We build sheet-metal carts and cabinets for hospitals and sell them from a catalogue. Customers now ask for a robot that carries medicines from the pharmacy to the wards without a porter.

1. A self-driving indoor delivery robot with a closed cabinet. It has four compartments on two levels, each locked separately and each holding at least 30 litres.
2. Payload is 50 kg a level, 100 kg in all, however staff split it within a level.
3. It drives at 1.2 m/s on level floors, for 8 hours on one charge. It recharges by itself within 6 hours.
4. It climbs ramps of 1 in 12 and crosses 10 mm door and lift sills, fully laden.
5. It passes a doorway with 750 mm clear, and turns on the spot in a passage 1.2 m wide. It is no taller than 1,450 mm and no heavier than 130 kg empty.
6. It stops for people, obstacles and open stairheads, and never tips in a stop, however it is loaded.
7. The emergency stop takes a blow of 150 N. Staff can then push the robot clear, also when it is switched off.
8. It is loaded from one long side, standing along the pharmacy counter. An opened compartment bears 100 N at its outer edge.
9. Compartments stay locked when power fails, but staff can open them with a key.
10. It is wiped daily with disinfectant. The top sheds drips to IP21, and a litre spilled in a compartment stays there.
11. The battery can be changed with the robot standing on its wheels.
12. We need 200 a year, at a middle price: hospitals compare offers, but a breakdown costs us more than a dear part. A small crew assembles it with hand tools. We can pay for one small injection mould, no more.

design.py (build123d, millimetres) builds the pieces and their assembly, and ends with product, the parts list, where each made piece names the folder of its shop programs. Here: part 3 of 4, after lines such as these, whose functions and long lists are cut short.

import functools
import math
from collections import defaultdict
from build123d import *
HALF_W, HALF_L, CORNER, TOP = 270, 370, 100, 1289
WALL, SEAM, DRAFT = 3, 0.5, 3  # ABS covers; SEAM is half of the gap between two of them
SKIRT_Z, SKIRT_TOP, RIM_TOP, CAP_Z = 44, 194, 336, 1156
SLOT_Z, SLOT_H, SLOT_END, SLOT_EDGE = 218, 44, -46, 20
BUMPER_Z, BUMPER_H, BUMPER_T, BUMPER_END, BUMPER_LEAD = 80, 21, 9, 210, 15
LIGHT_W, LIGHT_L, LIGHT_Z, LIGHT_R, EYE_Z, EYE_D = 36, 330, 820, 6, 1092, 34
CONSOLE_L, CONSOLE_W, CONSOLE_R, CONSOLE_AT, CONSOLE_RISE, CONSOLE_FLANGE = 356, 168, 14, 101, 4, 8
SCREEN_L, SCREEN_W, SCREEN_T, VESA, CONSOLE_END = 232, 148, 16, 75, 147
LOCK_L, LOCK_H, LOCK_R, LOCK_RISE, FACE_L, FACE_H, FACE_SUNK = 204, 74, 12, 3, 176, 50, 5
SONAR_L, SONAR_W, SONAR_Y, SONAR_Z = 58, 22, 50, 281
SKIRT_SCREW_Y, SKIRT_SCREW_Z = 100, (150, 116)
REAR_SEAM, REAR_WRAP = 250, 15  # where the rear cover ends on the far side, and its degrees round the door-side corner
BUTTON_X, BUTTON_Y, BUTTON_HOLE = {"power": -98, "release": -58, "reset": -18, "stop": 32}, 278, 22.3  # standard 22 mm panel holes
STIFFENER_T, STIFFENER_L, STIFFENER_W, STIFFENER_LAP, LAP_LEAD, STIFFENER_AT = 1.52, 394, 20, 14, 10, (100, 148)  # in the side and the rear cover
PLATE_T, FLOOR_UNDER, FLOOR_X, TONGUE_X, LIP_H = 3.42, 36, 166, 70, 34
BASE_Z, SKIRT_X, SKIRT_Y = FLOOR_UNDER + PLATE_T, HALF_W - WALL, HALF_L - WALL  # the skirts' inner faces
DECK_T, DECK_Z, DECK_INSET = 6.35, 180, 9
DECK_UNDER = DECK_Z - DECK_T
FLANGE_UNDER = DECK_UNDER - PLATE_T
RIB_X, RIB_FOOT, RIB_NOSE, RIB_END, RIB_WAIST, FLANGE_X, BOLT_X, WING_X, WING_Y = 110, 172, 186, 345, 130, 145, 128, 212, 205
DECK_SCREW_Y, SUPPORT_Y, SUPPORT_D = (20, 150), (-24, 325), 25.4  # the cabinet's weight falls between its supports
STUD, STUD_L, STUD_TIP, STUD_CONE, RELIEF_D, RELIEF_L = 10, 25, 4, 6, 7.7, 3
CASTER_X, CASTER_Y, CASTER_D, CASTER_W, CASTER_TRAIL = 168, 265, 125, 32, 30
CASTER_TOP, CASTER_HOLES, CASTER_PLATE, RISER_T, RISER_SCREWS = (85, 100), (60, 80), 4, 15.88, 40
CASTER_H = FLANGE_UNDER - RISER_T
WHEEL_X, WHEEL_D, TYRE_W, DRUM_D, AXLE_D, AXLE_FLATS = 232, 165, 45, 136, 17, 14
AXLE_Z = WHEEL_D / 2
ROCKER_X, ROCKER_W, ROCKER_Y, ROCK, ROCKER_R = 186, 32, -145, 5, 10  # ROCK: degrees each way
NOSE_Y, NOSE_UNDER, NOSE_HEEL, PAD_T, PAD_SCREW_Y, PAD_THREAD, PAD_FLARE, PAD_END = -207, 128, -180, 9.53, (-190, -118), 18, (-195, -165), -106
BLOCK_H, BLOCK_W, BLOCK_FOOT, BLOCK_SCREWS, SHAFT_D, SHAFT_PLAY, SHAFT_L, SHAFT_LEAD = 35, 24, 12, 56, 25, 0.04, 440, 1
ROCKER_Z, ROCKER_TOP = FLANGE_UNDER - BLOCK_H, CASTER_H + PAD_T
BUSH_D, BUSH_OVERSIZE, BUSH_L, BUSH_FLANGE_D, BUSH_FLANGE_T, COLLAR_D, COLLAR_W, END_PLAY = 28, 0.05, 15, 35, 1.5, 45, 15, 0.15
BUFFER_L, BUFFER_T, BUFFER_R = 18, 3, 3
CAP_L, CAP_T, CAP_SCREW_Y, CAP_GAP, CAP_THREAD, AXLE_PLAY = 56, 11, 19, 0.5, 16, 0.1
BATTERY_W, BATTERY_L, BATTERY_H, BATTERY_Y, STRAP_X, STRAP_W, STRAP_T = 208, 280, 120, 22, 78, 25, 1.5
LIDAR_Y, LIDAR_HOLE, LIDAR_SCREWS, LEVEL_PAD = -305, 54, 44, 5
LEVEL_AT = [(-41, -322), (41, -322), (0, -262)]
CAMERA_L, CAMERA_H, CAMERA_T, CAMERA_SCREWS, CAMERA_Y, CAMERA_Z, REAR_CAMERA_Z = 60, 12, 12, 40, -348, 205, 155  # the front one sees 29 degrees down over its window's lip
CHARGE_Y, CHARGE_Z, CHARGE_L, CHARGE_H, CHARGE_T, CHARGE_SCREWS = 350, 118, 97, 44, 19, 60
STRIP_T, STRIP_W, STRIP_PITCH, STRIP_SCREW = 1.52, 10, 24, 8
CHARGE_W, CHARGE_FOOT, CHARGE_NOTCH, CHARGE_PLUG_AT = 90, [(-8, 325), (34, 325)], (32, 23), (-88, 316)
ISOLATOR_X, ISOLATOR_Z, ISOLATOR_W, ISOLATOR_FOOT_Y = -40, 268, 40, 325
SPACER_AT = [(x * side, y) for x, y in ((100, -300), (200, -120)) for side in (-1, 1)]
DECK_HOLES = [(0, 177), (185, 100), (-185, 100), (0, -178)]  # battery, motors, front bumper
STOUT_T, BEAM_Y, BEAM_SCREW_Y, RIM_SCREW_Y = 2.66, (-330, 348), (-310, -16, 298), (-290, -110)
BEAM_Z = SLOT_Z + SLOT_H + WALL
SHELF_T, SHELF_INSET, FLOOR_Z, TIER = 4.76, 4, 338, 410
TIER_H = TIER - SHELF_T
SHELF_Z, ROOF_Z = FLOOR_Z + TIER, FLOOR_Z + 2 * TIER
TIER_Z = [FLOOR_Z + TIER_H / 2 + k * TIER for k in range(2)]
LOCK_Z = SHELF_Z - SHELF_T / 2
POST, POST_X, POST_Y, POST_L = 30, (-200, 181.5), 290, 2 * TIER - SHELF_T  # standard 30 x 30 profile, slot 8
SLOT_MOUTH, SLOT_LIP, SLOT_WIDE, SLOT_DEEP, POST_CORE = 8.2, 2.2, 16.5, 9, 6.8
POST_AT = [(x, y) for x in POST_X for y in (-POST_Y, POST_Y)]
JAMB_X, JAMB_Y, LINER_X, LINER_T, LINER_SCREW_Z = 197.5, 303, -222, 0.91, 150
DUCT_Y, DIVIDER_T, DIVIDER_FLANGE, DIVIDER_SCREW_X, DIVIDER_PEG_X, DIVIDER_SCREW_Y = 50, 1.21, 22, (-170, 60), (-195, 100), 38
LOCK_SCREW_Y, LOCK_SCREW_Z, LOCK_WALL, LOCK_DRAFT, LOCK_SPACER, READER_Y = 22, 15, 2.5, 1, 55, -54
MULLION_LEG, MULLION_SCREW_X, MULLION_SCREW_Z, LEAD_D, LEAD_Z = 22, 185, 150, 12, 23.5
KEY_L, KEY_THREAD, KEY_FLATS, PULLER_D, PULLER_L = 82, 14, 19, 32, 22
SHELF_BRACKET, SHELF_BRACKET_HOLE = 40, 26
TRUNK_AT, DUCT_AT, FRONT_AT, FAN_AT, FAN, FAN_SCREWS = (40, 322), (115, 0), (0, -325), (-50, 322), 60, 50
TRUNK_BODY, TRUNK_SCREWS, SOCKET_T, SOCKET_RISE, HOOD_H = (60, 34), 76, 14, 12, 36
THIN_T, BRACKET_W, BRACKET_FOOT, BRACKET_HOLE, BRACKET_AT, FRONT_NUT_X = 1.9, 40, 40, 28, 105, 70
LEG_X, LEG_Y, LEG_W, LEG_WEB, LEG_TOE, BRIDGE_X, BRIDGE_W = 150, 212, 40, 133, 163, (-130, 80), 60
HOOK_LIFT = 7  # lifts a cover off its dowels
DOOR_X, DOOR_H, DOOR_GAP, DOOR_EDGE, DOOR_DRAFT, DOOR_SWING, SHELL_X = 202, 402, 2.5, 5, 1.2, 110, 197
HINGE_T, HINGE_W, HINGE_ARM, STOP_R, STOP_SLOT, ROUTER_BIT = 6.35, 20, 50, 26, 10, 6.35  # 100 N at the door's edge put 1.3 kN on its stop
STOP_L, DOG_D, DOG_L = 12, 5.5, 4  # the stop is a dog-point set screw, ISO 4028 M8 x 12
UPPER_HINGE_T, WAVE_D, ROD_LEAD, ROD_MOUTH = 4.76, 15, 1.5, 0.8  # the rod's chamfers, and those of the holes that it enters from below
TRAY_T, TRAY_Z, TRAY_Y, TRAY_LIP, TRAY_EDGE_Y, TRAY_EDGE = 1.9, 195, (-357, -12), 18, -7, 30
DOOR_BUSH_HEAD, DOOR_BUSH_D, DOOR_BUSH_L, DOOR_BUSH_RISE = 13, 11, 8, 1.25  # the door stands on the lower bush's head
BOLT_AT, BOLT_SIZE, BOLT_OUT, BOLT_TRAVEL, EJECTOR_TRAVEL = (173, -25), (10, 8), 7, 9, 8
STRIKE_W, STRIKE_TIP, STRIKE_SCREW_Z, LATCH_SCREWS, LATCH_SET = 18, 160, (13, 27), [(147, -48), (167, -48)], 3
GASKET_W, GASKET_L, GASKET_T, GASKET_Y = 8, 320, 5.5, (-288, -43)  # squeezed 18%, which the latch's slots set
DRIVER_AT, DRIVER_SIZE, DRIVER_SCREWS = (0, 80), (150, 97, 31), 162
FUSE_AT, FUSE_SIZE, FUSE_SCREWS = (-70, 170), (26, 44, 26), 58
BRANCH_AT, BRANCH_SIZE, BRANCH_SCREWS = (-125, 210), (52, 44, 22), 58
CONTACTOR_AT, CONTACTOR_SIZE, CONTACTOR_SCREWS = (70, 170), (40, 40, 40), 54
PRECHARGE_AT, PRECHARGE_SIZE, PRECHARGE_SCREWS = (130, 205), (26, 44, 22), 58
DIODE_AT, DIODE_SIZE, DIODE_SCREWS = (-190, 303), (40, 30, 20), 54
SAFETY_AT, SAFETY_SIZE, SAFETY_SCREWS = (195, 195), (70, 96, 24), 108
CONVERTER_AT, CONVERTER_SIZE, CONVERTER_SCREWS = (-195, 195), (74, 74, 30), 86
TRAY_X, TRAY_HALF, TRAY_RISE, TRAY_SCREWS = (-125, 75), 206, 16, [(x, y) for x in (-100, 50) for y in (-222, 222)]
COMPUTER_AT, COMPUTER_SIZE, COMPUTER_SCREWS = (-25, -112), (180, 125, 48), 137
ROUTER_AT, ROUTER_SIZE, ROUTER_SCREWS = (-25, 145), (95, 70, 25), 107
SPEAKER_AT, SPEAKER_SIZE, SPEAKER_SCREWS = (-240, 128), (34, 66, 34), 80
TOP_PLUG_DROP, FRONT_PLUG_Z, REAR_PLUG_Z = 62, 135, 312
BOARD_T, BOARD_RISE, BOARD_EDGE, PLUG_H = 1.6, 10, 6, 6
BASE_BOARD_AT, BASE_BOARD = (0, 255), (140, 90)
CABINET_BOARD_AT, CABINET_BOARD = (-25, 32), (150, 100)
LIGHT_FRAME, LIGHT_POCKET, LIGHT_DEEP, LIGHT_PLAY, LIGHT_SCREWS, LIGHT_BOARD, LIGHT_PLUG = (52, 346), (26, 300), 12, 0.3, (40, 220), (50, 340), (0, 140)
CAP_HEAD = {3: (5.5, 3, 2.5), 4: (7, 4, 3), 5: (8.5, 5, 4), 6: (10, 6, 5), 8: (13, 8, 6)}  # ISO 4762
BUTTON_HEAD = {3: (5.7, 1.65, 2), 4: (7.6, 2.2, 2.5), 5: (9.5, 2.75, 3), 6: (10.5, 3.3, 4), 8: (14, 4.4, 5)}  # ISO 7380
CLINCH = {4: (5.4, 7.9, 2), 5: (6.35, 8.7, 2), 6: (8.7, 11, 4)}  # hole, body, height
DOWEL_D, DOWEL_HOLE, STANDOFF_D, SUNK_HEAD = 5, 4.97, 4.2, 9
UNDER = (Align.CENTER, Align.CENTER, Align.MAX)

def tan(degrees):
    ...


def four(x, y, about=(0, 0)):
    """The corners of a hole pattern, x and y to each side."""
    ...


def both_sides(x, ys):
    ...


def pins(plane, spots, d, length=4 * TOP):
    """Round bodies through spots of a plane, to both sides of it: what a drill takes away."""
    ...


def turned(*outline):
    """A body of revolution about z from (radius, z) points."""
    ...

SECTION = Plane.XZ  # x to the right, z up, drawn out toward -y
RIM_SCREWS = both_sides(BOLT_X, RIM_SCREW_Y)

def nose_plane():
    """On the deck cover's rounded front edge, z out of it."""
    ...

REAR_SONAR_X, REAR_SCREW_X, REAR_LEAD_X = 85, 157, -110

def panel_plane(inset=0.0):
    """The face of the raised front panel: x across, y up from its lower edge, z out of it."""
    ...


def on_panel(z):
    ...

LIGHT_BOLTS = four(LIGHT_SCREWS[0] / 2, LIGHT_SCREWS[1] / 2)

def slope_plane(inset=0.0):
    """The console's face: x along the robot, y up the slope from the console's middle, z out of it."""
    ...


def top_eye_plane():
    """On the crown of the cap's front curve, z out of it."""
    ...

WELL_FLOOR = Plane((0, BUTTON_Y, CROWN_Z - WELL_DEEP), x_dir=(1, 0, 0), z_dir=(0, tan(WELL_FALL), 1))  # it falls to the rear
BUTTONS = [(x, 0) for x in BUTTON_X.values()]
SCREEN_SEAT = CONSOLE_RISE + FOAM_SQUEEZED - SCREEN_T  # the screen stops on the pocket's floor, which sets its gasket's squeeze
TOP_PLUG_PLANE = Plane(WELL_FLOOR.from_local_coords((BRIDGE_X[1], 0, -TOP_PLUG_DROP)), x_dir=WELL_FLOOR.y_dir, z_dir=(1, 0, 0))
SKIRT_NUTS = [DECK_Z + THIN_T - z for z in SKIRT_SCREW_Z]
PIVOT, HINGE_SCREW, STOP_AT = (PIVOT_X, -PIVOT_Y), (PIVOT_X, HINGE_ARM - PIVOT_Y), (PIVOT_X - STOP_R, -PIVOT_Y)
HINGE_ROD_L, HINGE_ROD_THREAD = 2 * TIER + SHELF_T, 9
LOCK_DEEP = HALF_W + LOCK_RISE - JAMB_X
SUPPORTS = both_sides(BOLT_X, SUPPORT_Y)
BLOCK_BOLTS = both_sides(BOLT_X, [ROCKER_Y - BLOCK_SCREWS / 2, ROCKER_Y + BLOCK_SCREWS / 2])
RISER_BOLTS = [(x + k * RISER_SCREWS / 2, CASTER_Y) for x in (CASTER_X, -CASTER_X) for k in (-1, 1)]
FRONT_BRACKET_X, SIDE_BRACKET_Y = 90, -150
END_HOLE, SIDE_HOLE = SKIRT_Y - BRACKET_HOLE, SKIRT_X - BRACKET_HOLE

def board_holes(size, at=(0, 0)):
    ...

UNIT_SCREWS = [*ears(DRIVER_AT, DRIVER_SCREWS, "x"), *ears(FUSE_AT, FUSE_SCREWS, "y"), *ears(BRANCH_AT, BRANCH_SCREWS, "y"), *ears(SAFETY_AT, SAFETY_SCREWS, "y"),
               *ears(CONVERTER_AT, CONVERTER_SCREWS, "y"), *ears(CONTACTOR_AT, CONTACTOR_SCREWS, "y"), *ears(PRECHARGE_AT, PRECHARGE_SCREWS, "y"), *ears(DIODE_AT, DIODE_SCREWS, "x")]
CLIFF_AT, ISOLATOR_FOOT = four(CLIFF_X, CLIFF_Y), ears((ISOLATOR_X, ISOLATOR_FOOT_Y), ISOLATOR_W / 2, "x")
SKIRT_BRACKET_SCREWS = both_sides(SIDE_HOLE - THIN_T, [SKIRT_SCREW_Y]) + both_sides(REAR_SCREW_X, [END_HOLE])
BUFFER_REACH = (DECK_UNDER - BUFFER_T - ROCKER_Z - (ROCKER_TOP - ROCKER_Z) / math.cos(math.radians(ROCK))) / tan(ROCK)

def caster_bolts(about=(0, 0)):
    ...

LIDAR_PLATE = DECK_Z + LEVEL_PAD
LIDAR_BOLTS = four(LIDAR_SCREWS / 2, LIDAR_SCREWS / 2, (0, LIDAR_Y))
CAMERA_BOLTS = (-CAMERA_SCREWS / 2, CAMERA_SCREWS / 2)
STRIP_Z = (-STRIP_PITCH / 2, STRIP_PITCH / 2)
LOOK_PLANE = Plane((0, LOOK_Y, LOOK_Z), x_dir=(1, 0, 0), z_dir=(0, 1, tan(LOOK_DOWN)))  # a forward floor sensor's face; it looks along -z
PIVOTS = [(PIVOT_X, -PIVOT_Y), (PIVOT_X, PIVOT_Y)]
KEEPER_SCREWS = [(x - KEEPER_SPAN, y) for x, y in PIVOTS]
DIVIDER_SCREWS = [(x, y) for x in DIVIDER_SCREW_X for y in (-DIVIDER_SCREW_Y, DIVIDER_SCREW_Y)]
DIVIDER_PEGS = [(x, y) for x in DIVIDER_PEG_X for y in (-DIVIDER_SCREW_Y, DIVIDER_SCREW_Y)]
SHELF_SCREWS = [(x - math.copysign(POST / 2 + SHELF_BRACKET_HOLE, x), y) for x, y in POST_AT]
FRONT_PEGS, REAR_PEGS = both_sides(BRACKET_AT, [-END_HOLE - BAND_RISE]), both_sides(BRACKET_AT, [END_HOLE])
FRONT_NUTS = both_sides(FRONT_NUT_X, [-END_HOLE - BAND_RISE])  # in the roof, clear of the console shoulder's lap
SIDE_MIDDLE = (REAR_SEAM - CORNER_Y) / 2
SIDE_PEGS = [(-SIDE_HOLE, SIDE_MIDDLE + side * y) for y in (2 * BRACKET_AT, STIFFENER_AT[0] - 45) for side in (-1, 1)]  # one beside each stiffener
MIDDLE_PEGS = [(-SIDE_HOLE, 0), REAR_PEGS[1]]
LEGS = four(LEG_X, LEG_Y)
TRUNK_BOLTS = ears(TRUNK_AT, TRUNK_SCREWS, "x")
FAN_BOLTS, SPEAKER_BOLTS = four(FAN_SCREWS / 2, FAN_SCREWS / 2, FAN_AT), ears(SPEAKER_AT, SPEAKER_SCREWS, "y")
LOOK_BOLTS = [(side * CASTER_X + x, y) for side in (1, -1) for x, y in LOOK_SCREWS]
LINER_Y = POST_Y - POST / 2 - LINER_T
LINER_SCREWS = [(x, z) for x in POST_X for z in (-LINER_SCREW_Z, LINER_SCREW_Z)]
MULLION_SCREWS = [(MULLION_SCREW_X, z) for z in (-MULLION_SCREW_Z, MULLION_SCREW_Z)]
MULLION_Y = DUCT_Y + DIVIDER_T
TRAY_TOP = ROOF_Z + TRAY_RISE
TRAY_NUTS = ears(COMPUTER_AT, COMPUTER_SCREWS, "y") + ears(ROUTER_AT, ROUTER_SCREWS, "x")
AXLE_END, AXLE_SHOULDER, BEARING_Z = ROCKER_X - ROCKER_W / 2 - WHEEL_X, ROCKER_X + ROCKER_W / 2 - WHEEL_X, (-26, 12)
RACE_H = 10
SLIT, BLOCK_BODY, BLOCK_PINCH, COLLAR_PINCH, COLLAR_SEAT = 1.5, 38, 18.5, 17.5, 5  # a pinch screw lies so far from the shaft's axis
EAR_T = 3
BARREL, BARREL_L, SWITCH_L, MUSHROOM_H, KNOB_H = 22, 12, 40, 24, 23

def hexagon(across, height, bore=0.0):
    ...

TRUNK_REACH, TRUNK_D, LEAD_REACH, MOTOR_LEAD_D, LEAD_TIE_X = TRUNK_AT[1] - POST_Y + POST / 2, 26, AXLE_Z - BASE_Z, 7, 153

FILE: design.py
# ---------------------------------------------------------------- Standard parts
def make_screw(standard, size, length):
    with BuildPart() as screw:
        if standard == "ISO10642":
            head, high, key = 2.24 * size, 0, BUTTON_HEAD[size][2]
            add(turned((0, 0), (head / 2, 0), (size / 2, (size - head) / 2), (size / 2, -length), (0, -length)))
        else:
            head, high, key = (CAP_HEAD if standard == "ISO4762" else BUTTON_HEAD)[size]
            Cylinder(size / 2, length, align=UNDER)
            with BuildSketch(Plane.XZ):
                with BuildLine():
                    if standard == "ISO4762":
                        Polyline((0, 0), (head / 2, 0), (head / 2, 0.9 * high), (0.45 * head, high), (0, high), close=True)
                    else:
                        Polyline((0.7 * key, high), (0, high), (0, 0), (head / 2, 0), (head / 2, 0.15 * high))
                        RadiusArc((0.7 * key, high), (head / 2, 0.15 * high), 0.55 * head)
                make_face()
            revolve(axis=Axis.Z)
        with BuildSketch(Plane.XY.offset(high)):
            RegularPolygon(key / 2, 6, major_radius=False)
        extrude(amount=-0.45 * size, mode=Mode.SUBTRACT)
    return screw.part


def make_clinch_nut(size):
    hole, body, high = CLINCH[size]
    return turned((size / 2, -0.9), (hole / 2, -0.9), (hole / 2, 0), (body / 2, 0), (body / 2, high), (size / 2, high))


def make_flange_nut():
    """DIN 6923 M10."""
    with BuildPart() as nut:
        add(hexagon(15, 10, STUD))
        add(turned((STUD / 2, 0), (10.9, 0), (10.9, 1.5), (7, 3), (STUD / 2, 3)))
    return nut.part


def make_stop_screw():
    """z = 0 is the end with the socket."""
    with BuildPart() as screw:
        add(turned((0, 0), (4, 0), (4, DOG_L - STOP_L), (DOG_D / 2, DOG_L - STOP_L), (DOG_D / 2, -STOP_L), (0, -STOP_L)))
        with BuildSketch():
            RegularPolygon(2, 6, major_radius=False)
        extrude(amount=-3.5, mode=Mode.SUBTRACT)
    return screw.part


def make_slot_nut():
    """z = 0 is the post's face, and the slot runs along y. Its sprung ball presses on the slot's floor, so that it stays where it is put."""
    side = [(4, -0.4), (4, -SLOT_LIP), (7.8, -SLOT_LIP), (7.8, -4.6), (6, -6.4)]
    with BuildPart() as nut:
        with BuildSketch(SECTION):
            Polygon(*side, *[(-x, z) for x, z in side[::-1]], align=None)
        extrude(amount=8, both=True)
        with Locations((0, 5.5, 2 - SLOT_DEEP)):
            Sphere(2)
        add(pins(Plane.XY, [(0, 0)], 5), mode=Mode.SUBTRACT)
    return nut.part


SPACER_L = SLOT_Z - WALL - DECK_Z


def make_hex_spacer(size, length):
    with BuildPart() as spacer:
        add(hexagon(CAP_HEAD[size][0], length))
        Cylinder(size / 2, 6, align=UNDER)
        add(pins(Plane.XY.offset(length), [(0, 0)], size, 5 * size), mode=Mode.SUBTRACT)
    return spacer.part


def make_dowel():
    r = DOWEL_D / 2
    return turned((0, 0), (r - 0.5, 0), (r, 0.5), (r, 9.5), (r - 0.5, 10), (0, 10))


def make_insert(size):
    r = size / 2
    return turned((r, 0), (r + 0.5, 0), (r + 0.5, -8), (r, -8))


# ---------------------------------------------------------------- Where each copy sits, in the order of assembly
UP, DOWN, LEFT, RIGHT, FRONT, BACK = (0, 0, 1), (0, 0, -1), (1, 0, 0), (-1, 0, 0), (0, -1, 0), (0, 1, 0)  # as the robot drives
HERE, TURNED = Location(), Rot(0, 0, 180)
places, bodies, joins, order, screw_kinds = defaultdict(list), defaultdict(list, frame=[]), [], [], set()
joints, stops, followers, drives, wheels = [], [], [], [], []


def at(point, z_way=UP, x_way=None):
    return Plane(origin=point, x_dir=x_way, z_dir=z_way).location


def level(spots, z):
    return [(x, y, z) for x, y in spots]


def back(way):
    return tuple(-Vector(way))


def seen(place, point):
    """A point of a placed piece, in the robot's frame."""
    return tuple((place * Pos(point)).position)


def name_copies(piece, spots, body=None):
    names = []
    for spot in spots:
        places[piece].append(spot if isinstance(spot, Location) else Pos(spot))
        names.append(f"{piece}-{len(places[piece])}")
    bodies[body or "frame"] += names
    return names


def step(steps, names, way=None, travel=40, **more):
    steps.append({"put": names, **({"from": tuple(way), "travel": travel} if way else {}), **more})
    return names


def put(steps, piece, spots, way=None, travel=40, body=None, **more):
    return step(steps, name_copies(piece, spots, body), way, travel, **more)


def put_group(steps, name, own_steps, way=None, travel=40, **more):
    steps.append({"group": name, "steps": own_steps})
    step(steps, ["@" + name], way, travel, **more)


def join(names, other, how):
    joins.extend([name, other, how] for name in names)
    return names


def screw(steps, standard, size, length, points, way, body=None, come=None, through=0):
    """Screws whose heads bear at the points and look along way; through: the depth of an access hole; come: the move that brings them in from outside."""
    screw_kinds.add((standard, size, length))
    travel = length + through + 2
    names = name_copies(f"{standard} M{size}x{length}", [at(p, way) for p in points], body)
    return step(steps, names, path=[tuple(Vector(way) * travel), come]) if come else step(steps, names, way, travel)


def clinch(steps, size, points, way, sheet, body=None):
    return join(put(steps, f"Clinch nut M{size}", [at(p, way) for p in points], way, 6, body), sheet, "press")


def bond_brackets(steps, cover, spots, inward, z, leg=UP):
    """Cover brackets whose holes stand over the spots."""
    corners = [at(Vector(x, y, z) - Vector(inward) * BRACKET_HOLE, leg, inward) for x, y in spots]
    join(put(steps, "Cover bracket", corners, inward, 20), cover, "glue")


def mount_switch(steps, piece, point, way, thickness):
    names = put(steps, piece, [at(point, way, LEFT)], way, SWITCH_L + 5)
    put(steps, "Panel nut", [at(Vector(point) - Vector(way) * thickness, back(way))], back(way), SWITCH_L)
    return names


def mount_plug(steps, kind, plane, host):
    """A socket stuck to its host, and the plug in it. A cover is plugged up while it stands clear, and then goes on."""
    socket, _ = step(steps, [name for half in ("socket", "plug") for name in name_copies(f"{kind} {half}", [plane.location])], plane.z_dir, 10)
    join([socket], host, "glue")


CHARGE_PLUG_PLANE = Plane((*CHARGE_PLUG_AT, DECK_Z), x_dir=RIGHT, z_dir=UP)
FRONT_PLUG_PLANE = Plane((0, -SKIRT_Y, FRONT_PLUG_Z), x_dir=RIGHT, z_dir=BACK)
REAR_PLUG_PLANE = Plane((ISOLATOR_X, SKIRT_Y, REAR_PLUG_Z), x_dir=RIGHT, z_dir=FRONT)

def fit_base():
    floor, = put(order, "Chassis floor", [HERE])
    for piece, side in (("Chassis rib", 1), ("Mirrored chassis rib", -1)):
        rib, = join(put(order, piece, [HERE], UP, 10), floor, "weld")  # a MIG fillet along the outer side
        clinch(order, 6, [(side * BOLT_X, y, FLANGE_UNDER) for y in DECK_SCREW_Y], DOWN, rib)
    join(put(order, "Lead tie", [at((x, y, BASE_Z), UP, BACK) for x, y in both_sides(LEAD_TIE_X, [DECK_HOLES[1][1]])], UP, 10), floor, "glue")
    deck, = put(order, "Deck", [(0, 0, DECK_Z)], UP, 20)
    screw(order, "ISO4762", 6, 16, level(both_sides(BOLT_X, DECK_SCREW_Y), DECK_Z), UP)
    put(order, "Support", level(SUPPORTS, DECK_Z), UP, 10)  # while the chassis is on the bench; they stay on it for good
    screw(order, "ISO4762", 8, 25, level(SUPPORTS, FLANGE_UNDER), DOWN, through=DECK_UNDER - FLOOR_UNDER)
    join(put(order, "Deck grommet", level(DECK_HOLES, DECK_Z), UP, 12), deck, "snap")
    join(put(order, "Cliff sensor", level(CLIFF_AT, DECK_Z), UP, 10), deck, "glue")
    blocks = [put(order, "Shaft block", [(way[0] * BOLT_X, ROCKER_Y, ROCKER_Z)], way, HALF_W)[0] for way in (LEFT, RIGHT)]
    screw(order, "ISO4762", 6, 20, level(BLOCK_BOLTS, DECK_Z), UP)
    shaft, = put(order, "Rocker shaft", [at((0, ROCKER_Y, ROCKER_Z), LEFT)], LEFT, SHAFT_L + 60)
    join(blocks, shaft, "clamp")
    screw(order, "ISO4762", 6, 35, level(both_sides(BOLT_X, [ROCKER_Y - BLOCK_BODY / 2]), ROCKER_Z - BLOCK_PINCH), FRONT)
    for name, way, turn in (("left", LEFT, HERE), ("right", RIGHT, TURNED)):
        fit_rocker(name, way, turn, deck, shaft)
        x = way[0] * CASTER_X
        put(order, "Caster riser", [(x, CASTER_Y, FLANGE_UNDER)], DOWN, 20)
        screw(order, "ISO4762", 8, 25, level([p for p in RISER_BOLTS if p[0] * x > 0], DECK_Z), UP)
        fit_caster(order, f"{name} rear caster", (x, CASTER_Y), "frame", 16)
    battery, = put(order, "Battery", [(0, BATTERY_Y, BASE_Z)], BACK, HALF_L + BATTERY_L / 2)  # it leaves the same way, once the rear skirt and the charge bracket are off
    join(put(order, "Battery strap", [(x, BATTERY_Y, FLOOR_UNDER) for x in (-STRAP_X, STRAP_X)], in_place="threaded"), battery, "tie")
    return deck


def fit_caster(steps, name, spot, body, length):
    fork, wheel, axle = f"{name} fork", f"{name} wheel", (spot[0], spot[1] + CASTER_TRAIL, CASTER_D / 2)
    parts = name_copies("Caster plate", [(*spot, 0)], body) + name_copies("Caster fork", [(*spot, 0)], fork) + name_copies("Caster wheel", [at(axle, LEFT)], wheel)
    step(steps, parts, DOWN, 20)
    screw(steps, "ISO4762", 8, length, level(caster_bolts(spot), CASTER_H - CASTER_PLATE), DOWN, body)
    joints.append({"name": f"{name} swivel", "type": "hinge", "on": body, "moves": fork, "at": (*spot, CASTER_H - RACE_H), "axis": UP})
    joints.append({"name": f"{name} roll", "type": "hinge", "on": fork, "moves": wheel, "at": axle, "axis": LEFT})
    wheels.append([f"{name} roll", parts[2]])


def fit_collar(middle, way, shaft):
    join(put(order, "Shaft collar", [at(middle, LEFT, DOWN)], way, 120), shaft, "clamp")
    screw(order, "ISO4762", 6, 16, [middle - Vector(0, COLLAR_SEAT, COLLAR_PINCH)], FRONT)


def fit_rocker(name, way, turn, deck, shaft):
    """Rocker, hub motor and front caster are built on the bench, and slide onto the shaft from the side."""
    arm, wheel, module, side = f"{name} rocker", f"{name} wheel", [], way[0]
    x, hub, pivot = side * ROCKER_X, turn * at((WHEEL_X, 0, AXLE_Z), LEFT, DOWN), Vector(side * ROCKER_X, ROCKER_Y, ROCKER_Z)
    joints.append({"name": arm, "type": "hinge", "on": "frame", "moves": arm, "at": tuple(pivot), "axis": LEFT, "range": [-ROCK, ROCK], "holds_by": "load"})
    rocker, = put(module, "Rocker", [(x, 0, 0)], body=arm)
    for face in (LEFT, RIGHT):
        join(put(module, "Rocker bush", [at(pivot + Vector(face) * ROCKER_W / 2, face)], face, BUSH_L + 5, arm), rocker, "press")
    pad, = put(module, "Caster pad", [Pos(x, 0, ROCKER_TOP) if side > 0 else Pos(x, 0, CASTER_H) * Rot(0, 180, 0)], UP, 15, arm)
    screw(module, "ISO7380", 8, 25, [(x, y, ROCKER_TOP) for y in PAD_SCREW_Y], UP, arm)
    fit_caster(module, f"{name} front caster", (side * CASTER_X, -CASTER_Y), arm, 12)
    bearings = [hub * Pos(0, 0, z) for z in BEARING_Z]
    fixed = name_copies("Hub stator", [hub], arm) + name_copies("Hub brake", [hub], arm) + name_copies("Hub bearing inner ring", bearings, arm)
    turning = [n for piece in ("Hub drum", "Hub cover", "Tyre") for n in name_copies(piece, [hub], wheel)] + name_copies("Hub bearing outer ring", bearings, wheel)
    step(module, fixed + turning, DOWN, WHEEL_D)
    put(module, "Axle cap", [(x, 0, AXLE_Z - AXLE_FLATS / 2)], DOWN, 50, arm)
    screw(module, "ISO4762", 8, 25, [(x, y, AXLE_Z - AXLE_FLATS / 2 - CAP_T) for y in (-CAP_SCREW_Y, CAP_SCREW_Y)], DOWN, arm)  # 10 Nm

    buffers = join(put(order, "Rocker buffer", [(x, ROCKER_Y + k * (BUFFER_REACH - BUFFER_L / 2), DECK_UNDER - BUFFER_T) for k in (-1, 1)], DOWN, 10), deck, "glue")
    reach = Vector(way) * (ROCKER_W / 2 + BUSH_FLANGE_T + END_PLAY + COLLAR_W / 2)
    fit_collar(pivot - reach, way, shaft)
    put_group(order, arm, module, way, 160)
    fit_collar(pivot + reach, way, shaft)

    stops.append({"joint": arm, "at": -ROCK, "between": [pad, buffers[0]]})
    stops.append({"joint": arm, "at": ROCK, "between": [rocker, buffers[1]]})
    joints.append({"name": f"{name} drive", "type": "hinge", "on": arm, "moves": wheel, "at": (side * WHEEL_X, 0, AXLE_Z), "axis": LEFT})
    drives.append({"joint": f"{name} drive", "by": [fixed[0], turning[0]], "rated": 10, "peak": 20, "speed": round(math.degrees(1200 / AXLE_Z)), "brake": True})
    wheels.append([f"{name} drive", turning[2]])


def fit_base_electrics(deck):
    units = {"Servo driver": DRIVER_AT, "Fuse holder": FUSE_AT, "Fuse block": BRANCH_AT, "Contactor": CONTACTOR_AT, "Precharge relay": PRECHARGE_AT,
             "Charge diode": DIODE_AT, "Safety controller": SAFETY_AT, "Converter": CONVERTER_AT}
    for piece, spot in units.items():
        put(order, piece, [(*spot, DECK_Z)], UP, 20)
    screw(order, "ISO4762", 4, 8, level(UNIT_SCREWS, DECK_Z + EAR_T), UP)
    holes = board_holes(BASE_BOARD, BASE_BOARD_AT)
    put(order, "Board spacer", level(holes, DECK_Z), UP, 10)
    put(order, "Base board", [(*BASE_BOARD_AT, DECK_Z + BOARD_RISE)], UP, 20)
    screw(order, "ISO7380", 3, 8, level(holes, DECK_Z + BOARD_RISE + BOARD_T), UP)

    senses = []
    bracket, = put(senses, "Lidar bracket", [HERE])
    clinch(senses, 4, level(LEVEL_AT, LIDAR_PLATE + THIN_T), UP, bracket)
    join(put(senses, "Levelling pad", level(LEVEL_AT, DECK_Z), DOWN, 10), bracket, "glue")
    put(senses, "Depth camera", [at((0, CAMERA_Y, CAMERA_Z), FRONT, LEFT)], FRONT, 10)
    screw(senses, "ISO7380", 3, 8, [(x, CAMERA_Y + THIN_T, CAMERA_Z) for x in CAMERA_BOLTS], BACK)
    put(senses, "Lidar", [(0, LIDAR_Y, LIDAR_PLATE + THIN_T)], UP, 30)
    screw(senses, "ISO7380", 3, 8, level(LIDAR_BOLTS, LIDAR_PLATE), DOWN)
    put_group(order, "lidar", senses, UP, 20)
    screw(order, "ISO4762", 4, 16, level(LEVEL_AT, DECK_UNDER), DOWN, through=DECK_UNDER - FLOOR_UNDER)

    contacts, dock = [], []
    insulator, = put(contacts, "Charge block", [(0, CHARGE_Y, CHARGE_Z)])
    bolts = [(x, CHARGE_Y, CHARGE_Z) for x, _ in both_sides(CHARGE_SCREWS / 2, [0])]
    ends = {way: [(way[0] * CHARGE_L / 2, CHARGE_Y + STRIP_SCREW, CHARGE_Z + z) for z in STRIP_Z] for way in (LEFT, RIGHT)}
    for way, points in (*ends.items(), (FRONT, bolts)):
        join(put(contacts, "Insert M4", [at(p, way) for p in points], way, 10), insulator, "press")  # knurled and melted in
    put(contacts, "Charge strip", [(0, CHARGE_Y, CHARGE_Z + z) for z in STRIP_Z], BACK, 25)
    for way, points in ends.items():
        screw(contacts, "ISO7380", 4, 8, [Vector(p) + Vector(way) * STRIP_T for p in points], way)
    bracket, = put(dock, "Charge bracket", [HERE])
    clinch(dock, 4, level(CHARGE_FOOT, DECK_UNDER - STOUT_T), DOWN, bracket)
    put_group(dock, "charging contacts", contacts, BACK, 10)
    screw(dock, "ISO7380", 4, 10, [(x, y - STOUT_T, z) for x, y, z in bolts], FRONT)
    put(dock, "Depth camera", [at((0, CHARGE_Y, REAR_CAMERA_Z), BACK, LEFT)], BACK, 10)
    screw(dock, "ISO7380", 3, 8, [(x, CHARGE_Y - STOUT_T, REAR_CAMERA_Z) for x in CAMERA_BOLTS], FRONT)
    put_group(order, "docking end", dock, BACK, 70)
    screw(order, "ISO4762", 4, 12, level(CHARGE_FOOT, DECK_Z), UP)
    mount_plug(order, "Service", CHARGE_PLUG_PLANE, deck)
    put(order, "Isolator bracket", [HERE], UP, 10)
    screw(order, "ISO4762", 4, 8, level(ISOLATOR_FOOT, DECK_Z + STOUT_T), UP)
    mount_switch(order, "Isolator", (ISOLATOR_X, CHARGE_Y, ISOLATOR_Z), BACK, STOUT_T)


def fit_base_covers():
    """With the front skirt off, the deck cover and the lidar slide out forward together, under the cabinet."""
    lid = []
    put(order, "Cover spacer", level(SPACER_AT, DECK_Z), UP, 10)
    cover, = put(lid, "Deck cover", [(0, 0, SLOT_Z)])
    join(put(lid, "Camera window", [Pos(0, 0, SLOT_Z) * nose_plane().offset(-WALL - 0.8).location], nose_plane().z_dir, 10), cover, "glue")
    put_group(order, "deck cover", lid, UP, 90)
    screw(order, "ISO10642", 4, 10, level(SPACER_AT, SLOT_Z), UP)
    for spot, inward in zip(SKIRT_BRACKET_SCREWS, (RIGHT, LEFT, FRONT, FRONT)):
        corner, hanger = Vector(*spot, DECK_Z + THIN_T) - Vector(inward) * BRACKET_HOLE, []
        bracket, = put(hanger, "Skirt bracket", [at(corner, DOWN, inward)])
        clinch(hanger, 4, [corner + Vector(inward) * THIN_T - Vector(0, 0, z) for z in SKIRT_NUTS], inward, bracket)
        put_group(order, bracket.lower(), hanger, back(inward), 45)
    screw(order, "ISO7380", 5, 8, level(SKIRT_BRACKET_SCREWS, DECK_Z + THIN_T), UP)


def dowels(steps, spots, z, shelf):
    join(put(steps, "Dowel", level(spots, z - SHELF_T), UP, 12), shelf, "press")


def door_places(tier):
    """The front and the rear compartment of a tier: name, place, and which way is up for it."""
    return [(f"{('lower', 'upper')[tier]} {end}", Pos(0, 0, TIER_Z[tier]) * Rot(turn, 0, 0), sign) for end, turn, sign in (("front", 0, 1), ("rear", 180, -1))]


OUT = (2 * HALF_W, 0, 0)  # out through a door's opening
BOLTS, cabinet = {}, []  # the cabinet is built on a stand, and then lowered onto the base


def fit_tier(tier):
    z = TIER_Z[tier]
    for side, way in ((-1, BACK), (1, FRONT)):
        for height in (-LINER_SCREW_Z, LINER_SCREW_Z):
            put(cabinet, "Slot nut", [at((x, side * (POST_Y - POST / 2), z + height), way, LEFT) for x in POST_X], UP, ROOF_Z - z - height + 10)
    liner, = put(cabinet, "Liner", [(0, 0, z)], UP, ROOF_Z - z + TIER / 2)
    for side, way in ((-1, BACK), (1, FRONT)):
        screw(cabinet, "ISO7380", 5, 8, [(x, side * LINER_Y, z + height) for x, height in LINER_SCREWS], way)
    for name, place, sign in door_places(tier):
        wall = []
        divider, = put(wall, "Divider", [place])
        clinch(wall, 4, [(x, -sign * DIVIDER_SCREW_Y, z + TIER_H / 2 - DIVIDER_T) for x in DIVIDER_SCREW_X], DOWN, divider)
        clinch(wall, 4, [seen(place, (x, DIVIDER_T - DUCT_Y, height)) for x, height in MULLION_SCREWS], (0, sign, 0), divider)
        put_group(cabinet, f"{name} divider", wall, UP, TIER + 10)
    join(put(cabinet, "Gasket", [at((JAMB_X, y, z), LEFT, BACK) for y in (-GASKET_Y[0], GASKET_Y[0])], LEFT, 10), liner, "glue")
    join(put(cabinet, "Trunk tie", [at((TRUNK_AT[0], POST_Y - POST / 2, z), BACK, LEFT)], BACK, 10), liner, "glue")


def fit_latches():
    for name, place, sign in door_places(0) + door_places(1):
        parts = name_copies("Latch", [place]) + name_copies("Latch bolt", [place], f"{name} bolt") + name_copies("Latch ejector", [place], f"{name} ejector")
        case, bolt, ejector = step(cabinet, parts, LEFT, 140)
        screw(cabinet, "ISO7380", 4, 8, [seen(place, (x, -DUCT_Y, height)) for x, height in LATCH_SCREWS], (0, -sign, 0), come=OUT)
        BOLTS[name] = bolt, ejector
        joints.append({"name": f"{name} latch", "type": "slide", "on": "frame", "moves": f"{name} bolt", "at": seen(place, (*BOLT_AT, -10)), "axis": (0, 0, -sign), "range": [0, BOLT_TRAVEL]})
        joints.append({"name": f"{name} eject", "type": "slide", "on": "frame", "moves": f"{name} ejector", "at": seen(place, (STRIKE_TIP - 8, BOLT_AT[1], THIN_T / 2)), "axis": LEFT, "range": [0, EJECTOR_TRAVEL]})
        drives.append({"joint": f"{name} latch", "by": [case, bolt], "rated": 8, "peak": 15, "speed": 90})


def fit_frame():
    under = FLOOR_Z - SHELF_T
    floor, = put(cabinet, "Cabinet floor", [(0, 0, FLOOR_Z)])
    dowels(cabinet, FRONT_PEGS + REAR_PEGS + SIDE_PEGS + DIVIDER_PEGS, FLOOR_Z, floor)
    put(cabinet, "Trunk socket", [(*TRUNK_AT, under)], DOWN, SOCKET_RISE + 5)
    screw(cabinet, "ISO7380", 4, 10, level(TRUNK_BOLTS, FLOOR_Z), UP)
    put(cabinet, "Post", level(POST_AT, FLOOR_Z), UP, 10)
    screw(cabinet, "ISO7380", 8, 20, level(POST_AT, under), DOWN)
    for piece, x in (("Beam", BOLT_X), ("Mirrored beam", -BOLT_X)):
        channel = []
        beam, = put(channel, piece, [(x, 0, 0)])
        clinch(channel, 6, [(x, y, under - PLATE_T) for y in BEAM_SCREW_Y], DOWN, beam)
        clinch(channel, 4, [(x, y, BEAM_Z + PLATE_T) for y in RIM_SCREW_Y], UP, beam)
        put_group(cabinet, beam.lower(), channel, DOWN, 10)
    screw(cabinet, "ISO7380", 6, 16, level(both_sides(BOLT_X, BEAM_SCREW_Y), FLOOR_Z), UP)
    for x in (CASTER_X, -CASTER_X):
        lookout = []
        bracket, = put(lookout, "Sensor bracket", [(x, 0, 0)])
        join(put(lookout, "Cliff sensor", [Pos(x, 0, 0) * LOOK_PLANE.location], LOOK_PLANE.z_dir, 10), bracket, "glue")
        put_group(cabinet, bracket.lower(), lookout, DOWN, 10)
    screw(cabinet, "ISO7380", 4, 6, level(LOOK_BOLTS, under - THIN_T), DOWN)

    fit_tier(0)
    for x, way in zip(POST_X, (LEFT, RIGHT)):
        faces = [(x + way[0] * POST / 2, y, SHELF_Z - SHELF_T) for y in (-POST_Y, POST_Y)]
        put(cabinet, "Slot nut", [at((x, y, z - SHELF_BRACKET_HOLE), way, BACK) for x, y, z in faces], UP, TIER + 50)
        for x, y, z in faces:
            angle = []
            bracket, = put(angle, "Shelf bracket", [at((x, y, z), DOWN, way)])
            clinch(angle, 5, [(x + way[0] * SHELF_BRACKET_HOLE, y, z - PLATE_T)], DOWN, bracket)
            put_group(cabinet, bracket.lower(), angle, way, 10)
            screw(cabinet, "ISO7380", 5, 10, [(x + way[0] * PLATE_T, y, z - SHELF_BRACKET_HOLE)], way, come=(0, y / 3, 0))
    shelf, = put(cabinet, "Middle shelf", [(0, 0, SHELF_Z)], UP, TIER + 10)
    screw(cabinet, "ISO7380", 5, 12, level(SHELF_SCREWS, SHELF_Z), UP)
    screw(cabinet, "ISO10642", 4, 10, level(DIVIDER_SCREWS, SHELF_Z), UP)
    dowels(cabinet, MIDDLE_PEGS + DIVIDER_PEGS, SHELF_Z, shelf)
    join(put(cabinet, "Shelf grommet", level([TRUNK_AT, DUCT_AT], SHELF_Z), UP, 10), shelf, "snap")
    fit_tier(1)
    lid = []
    roof, = put(lid, "Roof", [(0, 0, ROOF_Z)])
    clinch(lid, 5, level(FRONT_NUTS + REAR_PEGS + SIDE_PEGS, ROOF_Z - SHELF_T), DOWN, roof)
    put(lid, "Rod keeper", level(KEEPER_SCREWS, ROOF_Z), UP, 10)
    screw(lid, "ISO7380", 4, 6, level(KEEPER_SCREWS, ROOF_Z + THIN_T), UP)
    put_group(cabinet, "roof", lid, UP, 10)
    screw(cabinet, "ISO7380", 8, 20, level(POST_AT, ROOF_Z), UP)
    screw(cabinet, "ISO7380", 4, 10, level(DIVIDER_SCREWS, ROOF_Z), UP)
    join(put(cabinet, "Shelf grommet", level([TRUNK_AT, DUCT_AT, FRONT_AT], ROOF_Z), UP, 10), roof, "snap")
    return floor, shelf


FACE_X = HALF_W + LOCK_RISE - FACE_SUNK


def fit_mullion():
    spots, column, panel = four(LOCK_SCREW_Y, LOCK_SCREW_Z, (0, LOCK_Z)), [], []
    mullion, = put(column, "Mullion", [(0, 0, LOCK_Z)])
    clinch(column, 4, [(JAMB_X - DIVIDER_T, y, z) for y, z in spots], RIGHT, mullion)
    join(put(column, "Lead grommet", [at((JAMB_X, 0, LOCK_Z + LEAD_Z), LEFT)], LEFT, 10), mullion, "snap")
    join(put(column, "Gasket", [at((JAMB_X, y, z), LEFT, BACK) for y, z in both_sides(GASKET_Y[1], TIER_Z)], LEFT, 10), mullion, "glue")
    put(column, "Lock spacer", [at((JAMB_X, y, z), LEFT) for y, z in spots], LEFT, 10)
    housing, = put(column, "Lock housing", [at((JAMB_X, 0, LOCK_Z), LEFT, BACK)], LEFT, LOCK_DEEP)
    screw(column, "ISO7380", 4, 8, [(JAMB_X + LOCK_SPACER + LOCK_WALL, y, z) for y, z in spots], LEFT)
    face, = put(panel, "Lock face", [at((FACE_X - WALL, 0, LOCK_Z), LEFT, BACK)])
    join(put(panel, "Card reader", [at((FACE_X - WALL, READER_Y, LOCK_Z), LEFT, BACK)], RIGHT, 10), face, "glue")
    put_group(column, "lock face", panel, LEFT, 50)
    join([face], housing, "glue")  # double-sided tape seals its edge
    put(column, "Key lock", [at((FACE_X, 0, LOCK_Z), LEFT, BACK)], LEFT, KEY_L + 5)
    put(column, "Cable puller", [at((JAMB_X - DIVIDER_T, 0, LOCK_Z), RIGHT)], RIGHT, KEY_THREAD)
    put_group(cabinet, "mullion", column, LEFT, 100)
    for way in (FRONT, BACK):
        screw(cabinet, "ISO7380", 4, 6, [(x, way[1] * MULLION_Y, z + height) for z in TIER_Z for x, height in MULLION_SCREWS], way, come=OUT)


def fit_trays(*shelves):
    x, y = (LINER_X + LINER_T + JAMB_X) / 2, (MULLION_Y + LINER_Y) / 2
    for shelf, z in zip(shelves, (FLOOR_Z, SHELF_Z)):
        trays = name_copies("Spill tray", [at((x, side * y, z), DOWN, LEFT) for side in (-1, 1)])
        join(step(cabinet, trays, path=[(0, 0, LOCK_H / 2 + 3), OUT]), shelf, "rests")


def fit_doors(*shelves):
    """A door goes in top first, is pushed up against its wave washer and swung onto the shelf; the rod then finds hole after hole by its chamfer.
    It comes off with the top lifted, the rod drawn and its stop screw backed out from above."""
    for tier in (1, 0):
        z, shelf = TIER_Z[tier], shelves[tier]
        for name, place, sign in door_places(tier):
            door, leaf, hand = f"{name} door", [], "Door" if (tier == 1) == (sign == 1) else "Mirrored door"
            pivot, arm, stop = ((x, sign * y) for x, y in (PIVOT, HINGE_SCREW, STOP_AT))
            tray, = put(leaf, f"{hand} tray", [place], body=door)
            clinch(leaf, 4, [seen(place, (DOOR_X + TRAY_T, BOLT_AT[1], height)) for height in STRIKE_SCREW_Z], LEFT, tray, door)
            # Both bushes go in from below, and the door stands on the lower one's head.
            for way, piece, thick, head_z in ((DOWN, "Hinge plate", HINGE_T, -TRAY_Z - HINGE_T), (UP, "Upper hinge plate", UPPER_HINGE_T, TRAY_Z - TRAY_T)):
                crank, = put(leaf, piece, [place * Pos(0, 0, sign * way[2] * (TRAY_Z + thick / 2) - thick / 2)], way, 10, door)
                screw(leaf, "ISO7380", 5, 8, [(*arm, z + way[2] * (TRAY_Z - TRAY_T))], back(way), door, come=OUT)
                bush = put(leaf, "Door bush", [at((*pivot, z + head_z), DOWN)], body=door, path=[(0, 0, -DOOR_BUSH_L - 2), OUT])
                join(join(bush, crank, "press"), tray, "press")
            join(put(leaf, f"{hand} skin", [place], LEFT, 75, door), tray, "glue")
            washer = put(leaf, "Wave washer", [(*pivot, z + TRAY_Z + UPPER_HINGE_T)], UP, 10, door)  # its friction, about 0.2 Nm, holds the door wherever it is left
            join(washer, bush[0], "press")  # its first turn grips the upper bush's end
            strike, = put(leaf, "Strike", [place], RIGHT, 10, door)
            screw(leaf, "ISO7380", 4, 8, [seen(place, (DOOR_X - THIN_T, BOLT_AT[1], height)) for height in STRIKE_SCREW_Z], RIGHT, door)
            bolt, ejector = BOLTS[name]
            put_group(cabinet, door, leaf, LEFT, 120, aside={bolt: (0, 0, -sign * BOLT_TRAVEL)})
            dog, = put(cabinet, "Stop screw", [(*stop, z - TIER_H / 2 + SEAM + STOP_L - DOG_L)], body=door, path=[(0, 0, -STOP_L - 3), OUT])
            joints.append({"name": door, "type": "hinge", "on": "frame", "moves": door, "at": (*pivot, z), "axis": (0, 0, -sign), "range": [0, DOOR_SWING],
                           "after": {f"{name} latch": BOLT_TRAVEL}, "holds_by": [bolt, strike]})
            stops.append({"joint": door, "at": DOOR_SWING, "between": [dog, shelf]})
            followers.append({"joint": f"{name} eject", "between": [ejector, strike], "toward": 1})
    under = FLOOR_Z - SHELF_T
    put(cabinet, "Hinge rod", level(PIVOTS, ROOF_Z), DOWN, HINGE_ROD_L + 5)
    put(cabinet, "Rod keeper", level(KEEPER_SCREWS, under - THIN_T), DOWN, 10)
    screw(cabinet, "ISO7380", 4, 6, level(KEEPER_SCREWS, under - THIN_T), DOWN)


CABINET_BOARD_Z, PLUG_Z = TRAY_TOP - THIN_T + BOARD_RISE, FLOOR_Z - SHELF_T - SOCKET_T


def fit_top_electrics():
    bay, holes = [], board_holes(CABINET_BOARD, CABINET_BOARD_AT)
    tray, = put(bay, "Electronics tray", [HERE])
    clinch(bay, 4, level(TRAY_NUTS, TRAY_TOP - THIN_T), DOWN, tray)
    join(put(bay, "Standoff", level(holes, TRAY_TOP - THIN_T), DOWN, 12), tray, "press")
    put(bay, "Computer", [(*COMPUTER_AT, TRAY_TOP)], UP, 10)
    put(bay, "Router", [(*ROUTER_AT, TRAY_TOP)], UP, 10)
    screw(bay, "ISO4762", 4, 10, level(TRAY_NUTS, TRAY_TOP + EAR_T), UP)
    put(bay, "Cabinet board", [(*CABINET_BOARD_AT, CABINET_BOARD_Z)], UP, 50)
    screw(bay, "ISO7380", 3, 8, level(holes, CABINET_BOARD_Z + BOARD_T), UP)
    put_group(cabinet, "electronics tray", bay, UP, 10)
    screw(cabinet, "ISO7380", 4, 6, level(TRAY_SCREWS, ROOF_Z + THIN_T), UP)
    put(cabinet, "Fan", [(*FAN_AT, ROOF_Z)], UP, 10)
    screw(cabinet, "ISO4762", 4, 20, level(FAN_BOLTS, ROOF_Z + 15), UP)  # it draws from the far shoulder's slots, and blows down to the rear cover's
    put(cabinet, "Speaker", [(*SPEAKER_AT, ROOF_Z)], UP, 10)
    screw(cabinet, "ISO7380", 4, 8, level(SPEAKER_BOLTS, ROOF_Z + EAR_T), UP)


def stiffen(steps, cover, spots, inward):
    """A stiffener in each tier at each spot (x, y, the way that its lip points). It ends under the shelf above by more than the cover's lift."""
    for x, y, lip in spots:
        tiers = [at((x, y, z - HOOK_LIFT / 2), Vector(lip).cross(Vector(inward)), lip) for z in TIER_Z]
        join(put(steps, "Cover stiffener", tiers, inward, 25), cover, "glue")


def hook_on(name, steps, cover, pegs, middle, nuts, inward):
    """The cover drops over dowels in the floor and the shelf, and is screwed to the roof."""
    bond_brackets(steps, cover, pegs, inward, FLOOR_Z)
    if middle:
        bond_brackets(steps, cover, [middle], inward, SHELF_Z)
    bond_brackets(steps, cover, nuts, inward, ROOF_Z + THIN_T, DOWN)
    put_group(cabinet, name, steps, path=[(0, 0, HOOK_LIFT), tuple(Vector(inward) * -130)])
    screw(cabinet, "ISO7380", 5, 10, level(nuts, ROOF_Z + THIN_T), UP)

def fit_covers():
    front, side, rear, top, light, inward = [], [], [], [], on_panel(LIGHT_Z), back(panel_plane().z_dir)
    cover, = put(side, "Side cover", [at((-HALF_W, SIDE_MIDDLE, (RIM_TOP + CAP_Z) / 2), LEFT, BACK)])  # first, as its neighbours close over its lips
    stiffen(side, cover, [(-SKIRT_X, SIDE_MIDDLE + way[1] * y, way) for y in (STIFFENER_AT[0], REAR_SEAM - SIDE_MIDDLE) for way in (FRONT, BACK)], LEFT)
    hook_on("side cover", side, cover, SIDE_PEGS, MIDDLE_PEGS[0], SIDE_PEGS, LEFT)
    shell, = put(front, "Front shell", [HERE])
    join(put(front, "Light window", [light], inward, 15), shell, "glue")
    put(front, "Light board", [light * Pos(0, 0, -LIGHT_DEEP - BOARD_T)], inward, 10)
    screw(front, "ISO7380", 3, 8, [seen(light, (*p, -LIGHT_DEEP - BOARD_T)) for p in LIGHT_BOLTS], inward)
    join(put(front, "Face camera", [on_panel(EYE_Z)], inward, 10), shell, "glue")
    hook_on("front shell", front, shell, FRONT_PEGS, None, FRONT_NUTS, BACK)
    cover, = put(rear, "Rear cover", [HERE])
    stiffen(rear, cover, [(way[0] * STIFFENER_AT[1], SKIRT_Y, way) for way in (LEFT, RIGHT)], FRONT)
    hook_on("rear cover", rear, cover, REAR_PEGS, MIDDLE_PEGS[1], REAR_PEGS, FRONT)

    slope, out, desk = slope_plane().location, slope_plane().z_dir, []
    cap, = put(top, "Cap", [HERE])
    far, = join(put(top, "Far shoulder", [HERE], RIGHT, 130), cap, "glue")
    near, = join(put(top, "Console shoulder", [HERE], DOWN, 140), cap, "glue")
    for piece, shoulder, way in (("Console leg", near, LEFT), ("Far leg", far, RIGHT)):
        for y in (-LEG_Y, LEG_Y):
            post = []
            leg, = put(post, piece, [(0, y, 0)])
            clinch(post, 6, [(way[0] * LEG_X, y, ROOF_Z + THIN_T)], UP, leg)
            put_group(top, leg.lower(), post, DOWN, 140)
            join([shoulder], leg, "glue")
    console, = put(desk, "Console", [slope])
    join(put(desk, "Screen gasket", [slope * Pos(0, 0, CONSOLE_RISE)], out, 10), console, "glue")
    put(desk, "Touchscreen", [slope * Pos(0, 0, SCREEN_SEAT)], out, 30)
    screw(desk, "ISO7380", 4, 10, [seen(slope, (*p, SCREEN_SEAT - WALL)) for p in four(VESA / 2, VESA / 2)], back(out))
    put_group(top, "console", desk, path=[tuple(out * -15), (0, 0, -140)])
    join([near], console, "glue")
    buttons = []
    well, = put(buttons, "Button well", [HERE])
    bridge, = join(put(buttons, "Button plate", [HERE], DOWN, 10), well, "glue")
    for job, spot in zip(BUTTON_X, BUTTONS):
        mount_switch(buttons, "Stop button" if job == "stop" else "Push button", WELL_FLOOR.from_local_coords(spot), WELL_FLOOR.z_dir, WALL + STOUT_T)
    mount_plug(buttons, "Service", TOP_PLUG_PLANE, bridge)
    put_group(top, "buttons", buttons, DOWN, 150)
    join([well], cap, "glue")
    join(put(top, "Top camera", [top_eye_plane().location], top_eye_plane().z_dir, 30), cap, "glue")
    put_group(cabinet, "top", top, UP, 130)
    screw(cabinet, "ISO7380", 6, 12, level(LEGS, ROOF_Z - SHELF_T), DOWN, come=OUT)


def join_cabinet_to_base():
    """Base and cabinet are each wired and closed by themselves. The cabinet comes down on the supports' studs and stands; the nuts are reached from the sides, and the trunk plug from the rear."""
    put(cabinet, "Rim", [Pos(0, 0, SLOT_Z + SLOT_H) * Rot(0, 180, 0)], DOWN, 160)
    screw(cabinet, "ISO10642", 4, 10, level(RIM_SCREWS, SLOT_Z + SLOT_H), DOWN)
    put_group(order, "cabinet", cabinet, UP, 100)
    for x, y in SUPPORTS:
        put(order, "Flange nut", [(x, y, BEAM_Z + PLATE_T)], path=[(0, 0, STUD_L), (math.copysign(HALF_W - BOLT_X + 20, x), 80, 0)])
    step(order, name_copies("Trunk plug", [(*TRUNK_AT, PLUG_Z)]), path=[(0, 0, -15), (0, 120, 0)])
    screw(order, "ISO4762", 4, 10, level(TRUNK_BOLTS, PLUG_Z - EAR_T), DOWN, come=(0, 120, 0))


def fit_skirts():
    """Both come off with the robot on its wheels: the front one slides onto the deck, and the four side screws hold its straps."""
    front, base = [], []
    skirt, = put(front, "Front skirt", [HERE])
    for spot, inward in zip(both_sides(FRONT_BRACKET_X, [-END_HOLE]) + both_sides(SIDE_HOLE, [SIDE_BRACKET_Y]), (BACK, BACK, RIGHT, LEFT)):
        bond_brackets(front, skirt, [spot], inward, DECK_Z + THIN_T, DOWN)
    for x, inward in ((SKIRT_X - THIN_T, RIGHT), (-SKIRT_X, LEFT)):
        join(put(front, "Skirt strap", [(x, 0, 0)], inward, 20), skirt, "glue")
    join(put(front, "Front bumper", [(0, 0, BUMPER_Z)], FRONT, 170), skirt, "glue")
    mount_plug(front, "Skirt", FRONT_PLUG_PLANE, skirt)
    put_group(order, "front skirt", front, FRONT, HALF_L + SKIRT_SCREW_Y + 30)
    skirt, = put(base, "Rear skirt", [HERE])
    join(put(base, "Rear bumper", [Pos(0, 0, BUMPER_Z) * TURNED], BACK, 170), skirt, "glue")
    join(put(base, "Camera window", [at((0, HALF_L - WALL, REAR_CAMERA_Z), BACK, LEFT)], BACK, 10), skirt, "glue")
    for way in (LEFT, RIGHT):
        join(put(base, "Sonar", [at((way[0] * HALF_W, SONAR_Y, SONAR_Z), way, BACK)], way, 20), skirt, "glue")
    join(put(base, "Sonar", [at((x, HALF_L, z), BACK, LEFT) for x, z in both_sides(REAR_SONAR_X, [SONAR_Z])], BACK, 20), skirt, "glue")
    mount_plug(base, "Skirt", REAR_PLUG_PLANE, skirt)
    put_group(order, "rear skirt", base, BACK, HALF_L + 20)
    for way in (LEFT, RIGHT):
        screw(order, "ISO7380", 4, 10, [(way[0] * HALF_W, SKIRT_SCREW_Y, z) for z in SKIRT_SCREW_Z], way)
    screw(order, "ISO7380", 4, 8, [(x, HALF_L, z) for x, z in both_sides(REAR_SCREW_X, SKIRT_SCREW_Z)], BACK)


fit_base_electrics(fit_base())
fit_base_covers()
SHELVES = fit_frame()
fit_top_electrics()
fit_covers()
fit_latches()
fit_mullion()
fit_trays(*SHELVES)
fit_doors(*SHELVES)
join_cabinet_to_base()
fit_skirts()


# ---------------------------------------------------------------- Wiring
BEND = 3.3  # a cable's bends, in diameters


def cable(d, colour, *corners, start="frame"):
    """A cable through its corners, each rounded to over three diameters. Its first bend lies on the body start."""
    points = [Vector(c) for c in corners]
    ways = [(b - a).normalized() for a, b in zip(points, points[1:])]
    through = [(points[0], ways[0])]
    for corner, before, after in zip(points[1:], ways, ways[1:]):
        reach = BEND * d * tan(before.get_angle(after) / 2)
        through += [(corner - before * reach, before), (corner + after * reach, after)]
    through.append((points[-1], ways[-1]))
    return {"d": d, "finish": f"{colour} rubber", "through": [[start if k < 3 else "frame", tuple(p), tuple(way)] for k, (p, way) in enumerate(through)]}


def over(z, *stations):
    """Up from the first point to the height z, by way of any spots between, and down to the last."""
    first, last = stations[0], stations[-1]
    return [first, *[(p[0], p[1], z) for p in stations], last]


def coil(d, start, length, turns, across):
    """The corners of a retractile cord's turns. They run along y from start, and hang under that line toward the side across."""
    (x, y, z), side = start, 2 * BEND * d + 1
    square = [(x, z), (x + across * side, z), (x + across * side, z - side), (x, z - side)]
    return [(square[k % 4][0], y + length * k / (4 * turns), square[k % 4][1]) for k in range(4 * turns + 1)]


def socket(where, size, x, y, z=DECK_Z):
    return (where[0] + x, where[1] + y, z + size[2] + PLUG_H)


def slot(hole, degrees, radius=10.5):
    """A cable's place in a grommet."""
    return (hole[0] + radius * math.cos(math.radians(degrees)), hole[1] + radius * math.sin(math.radians(degrees)))
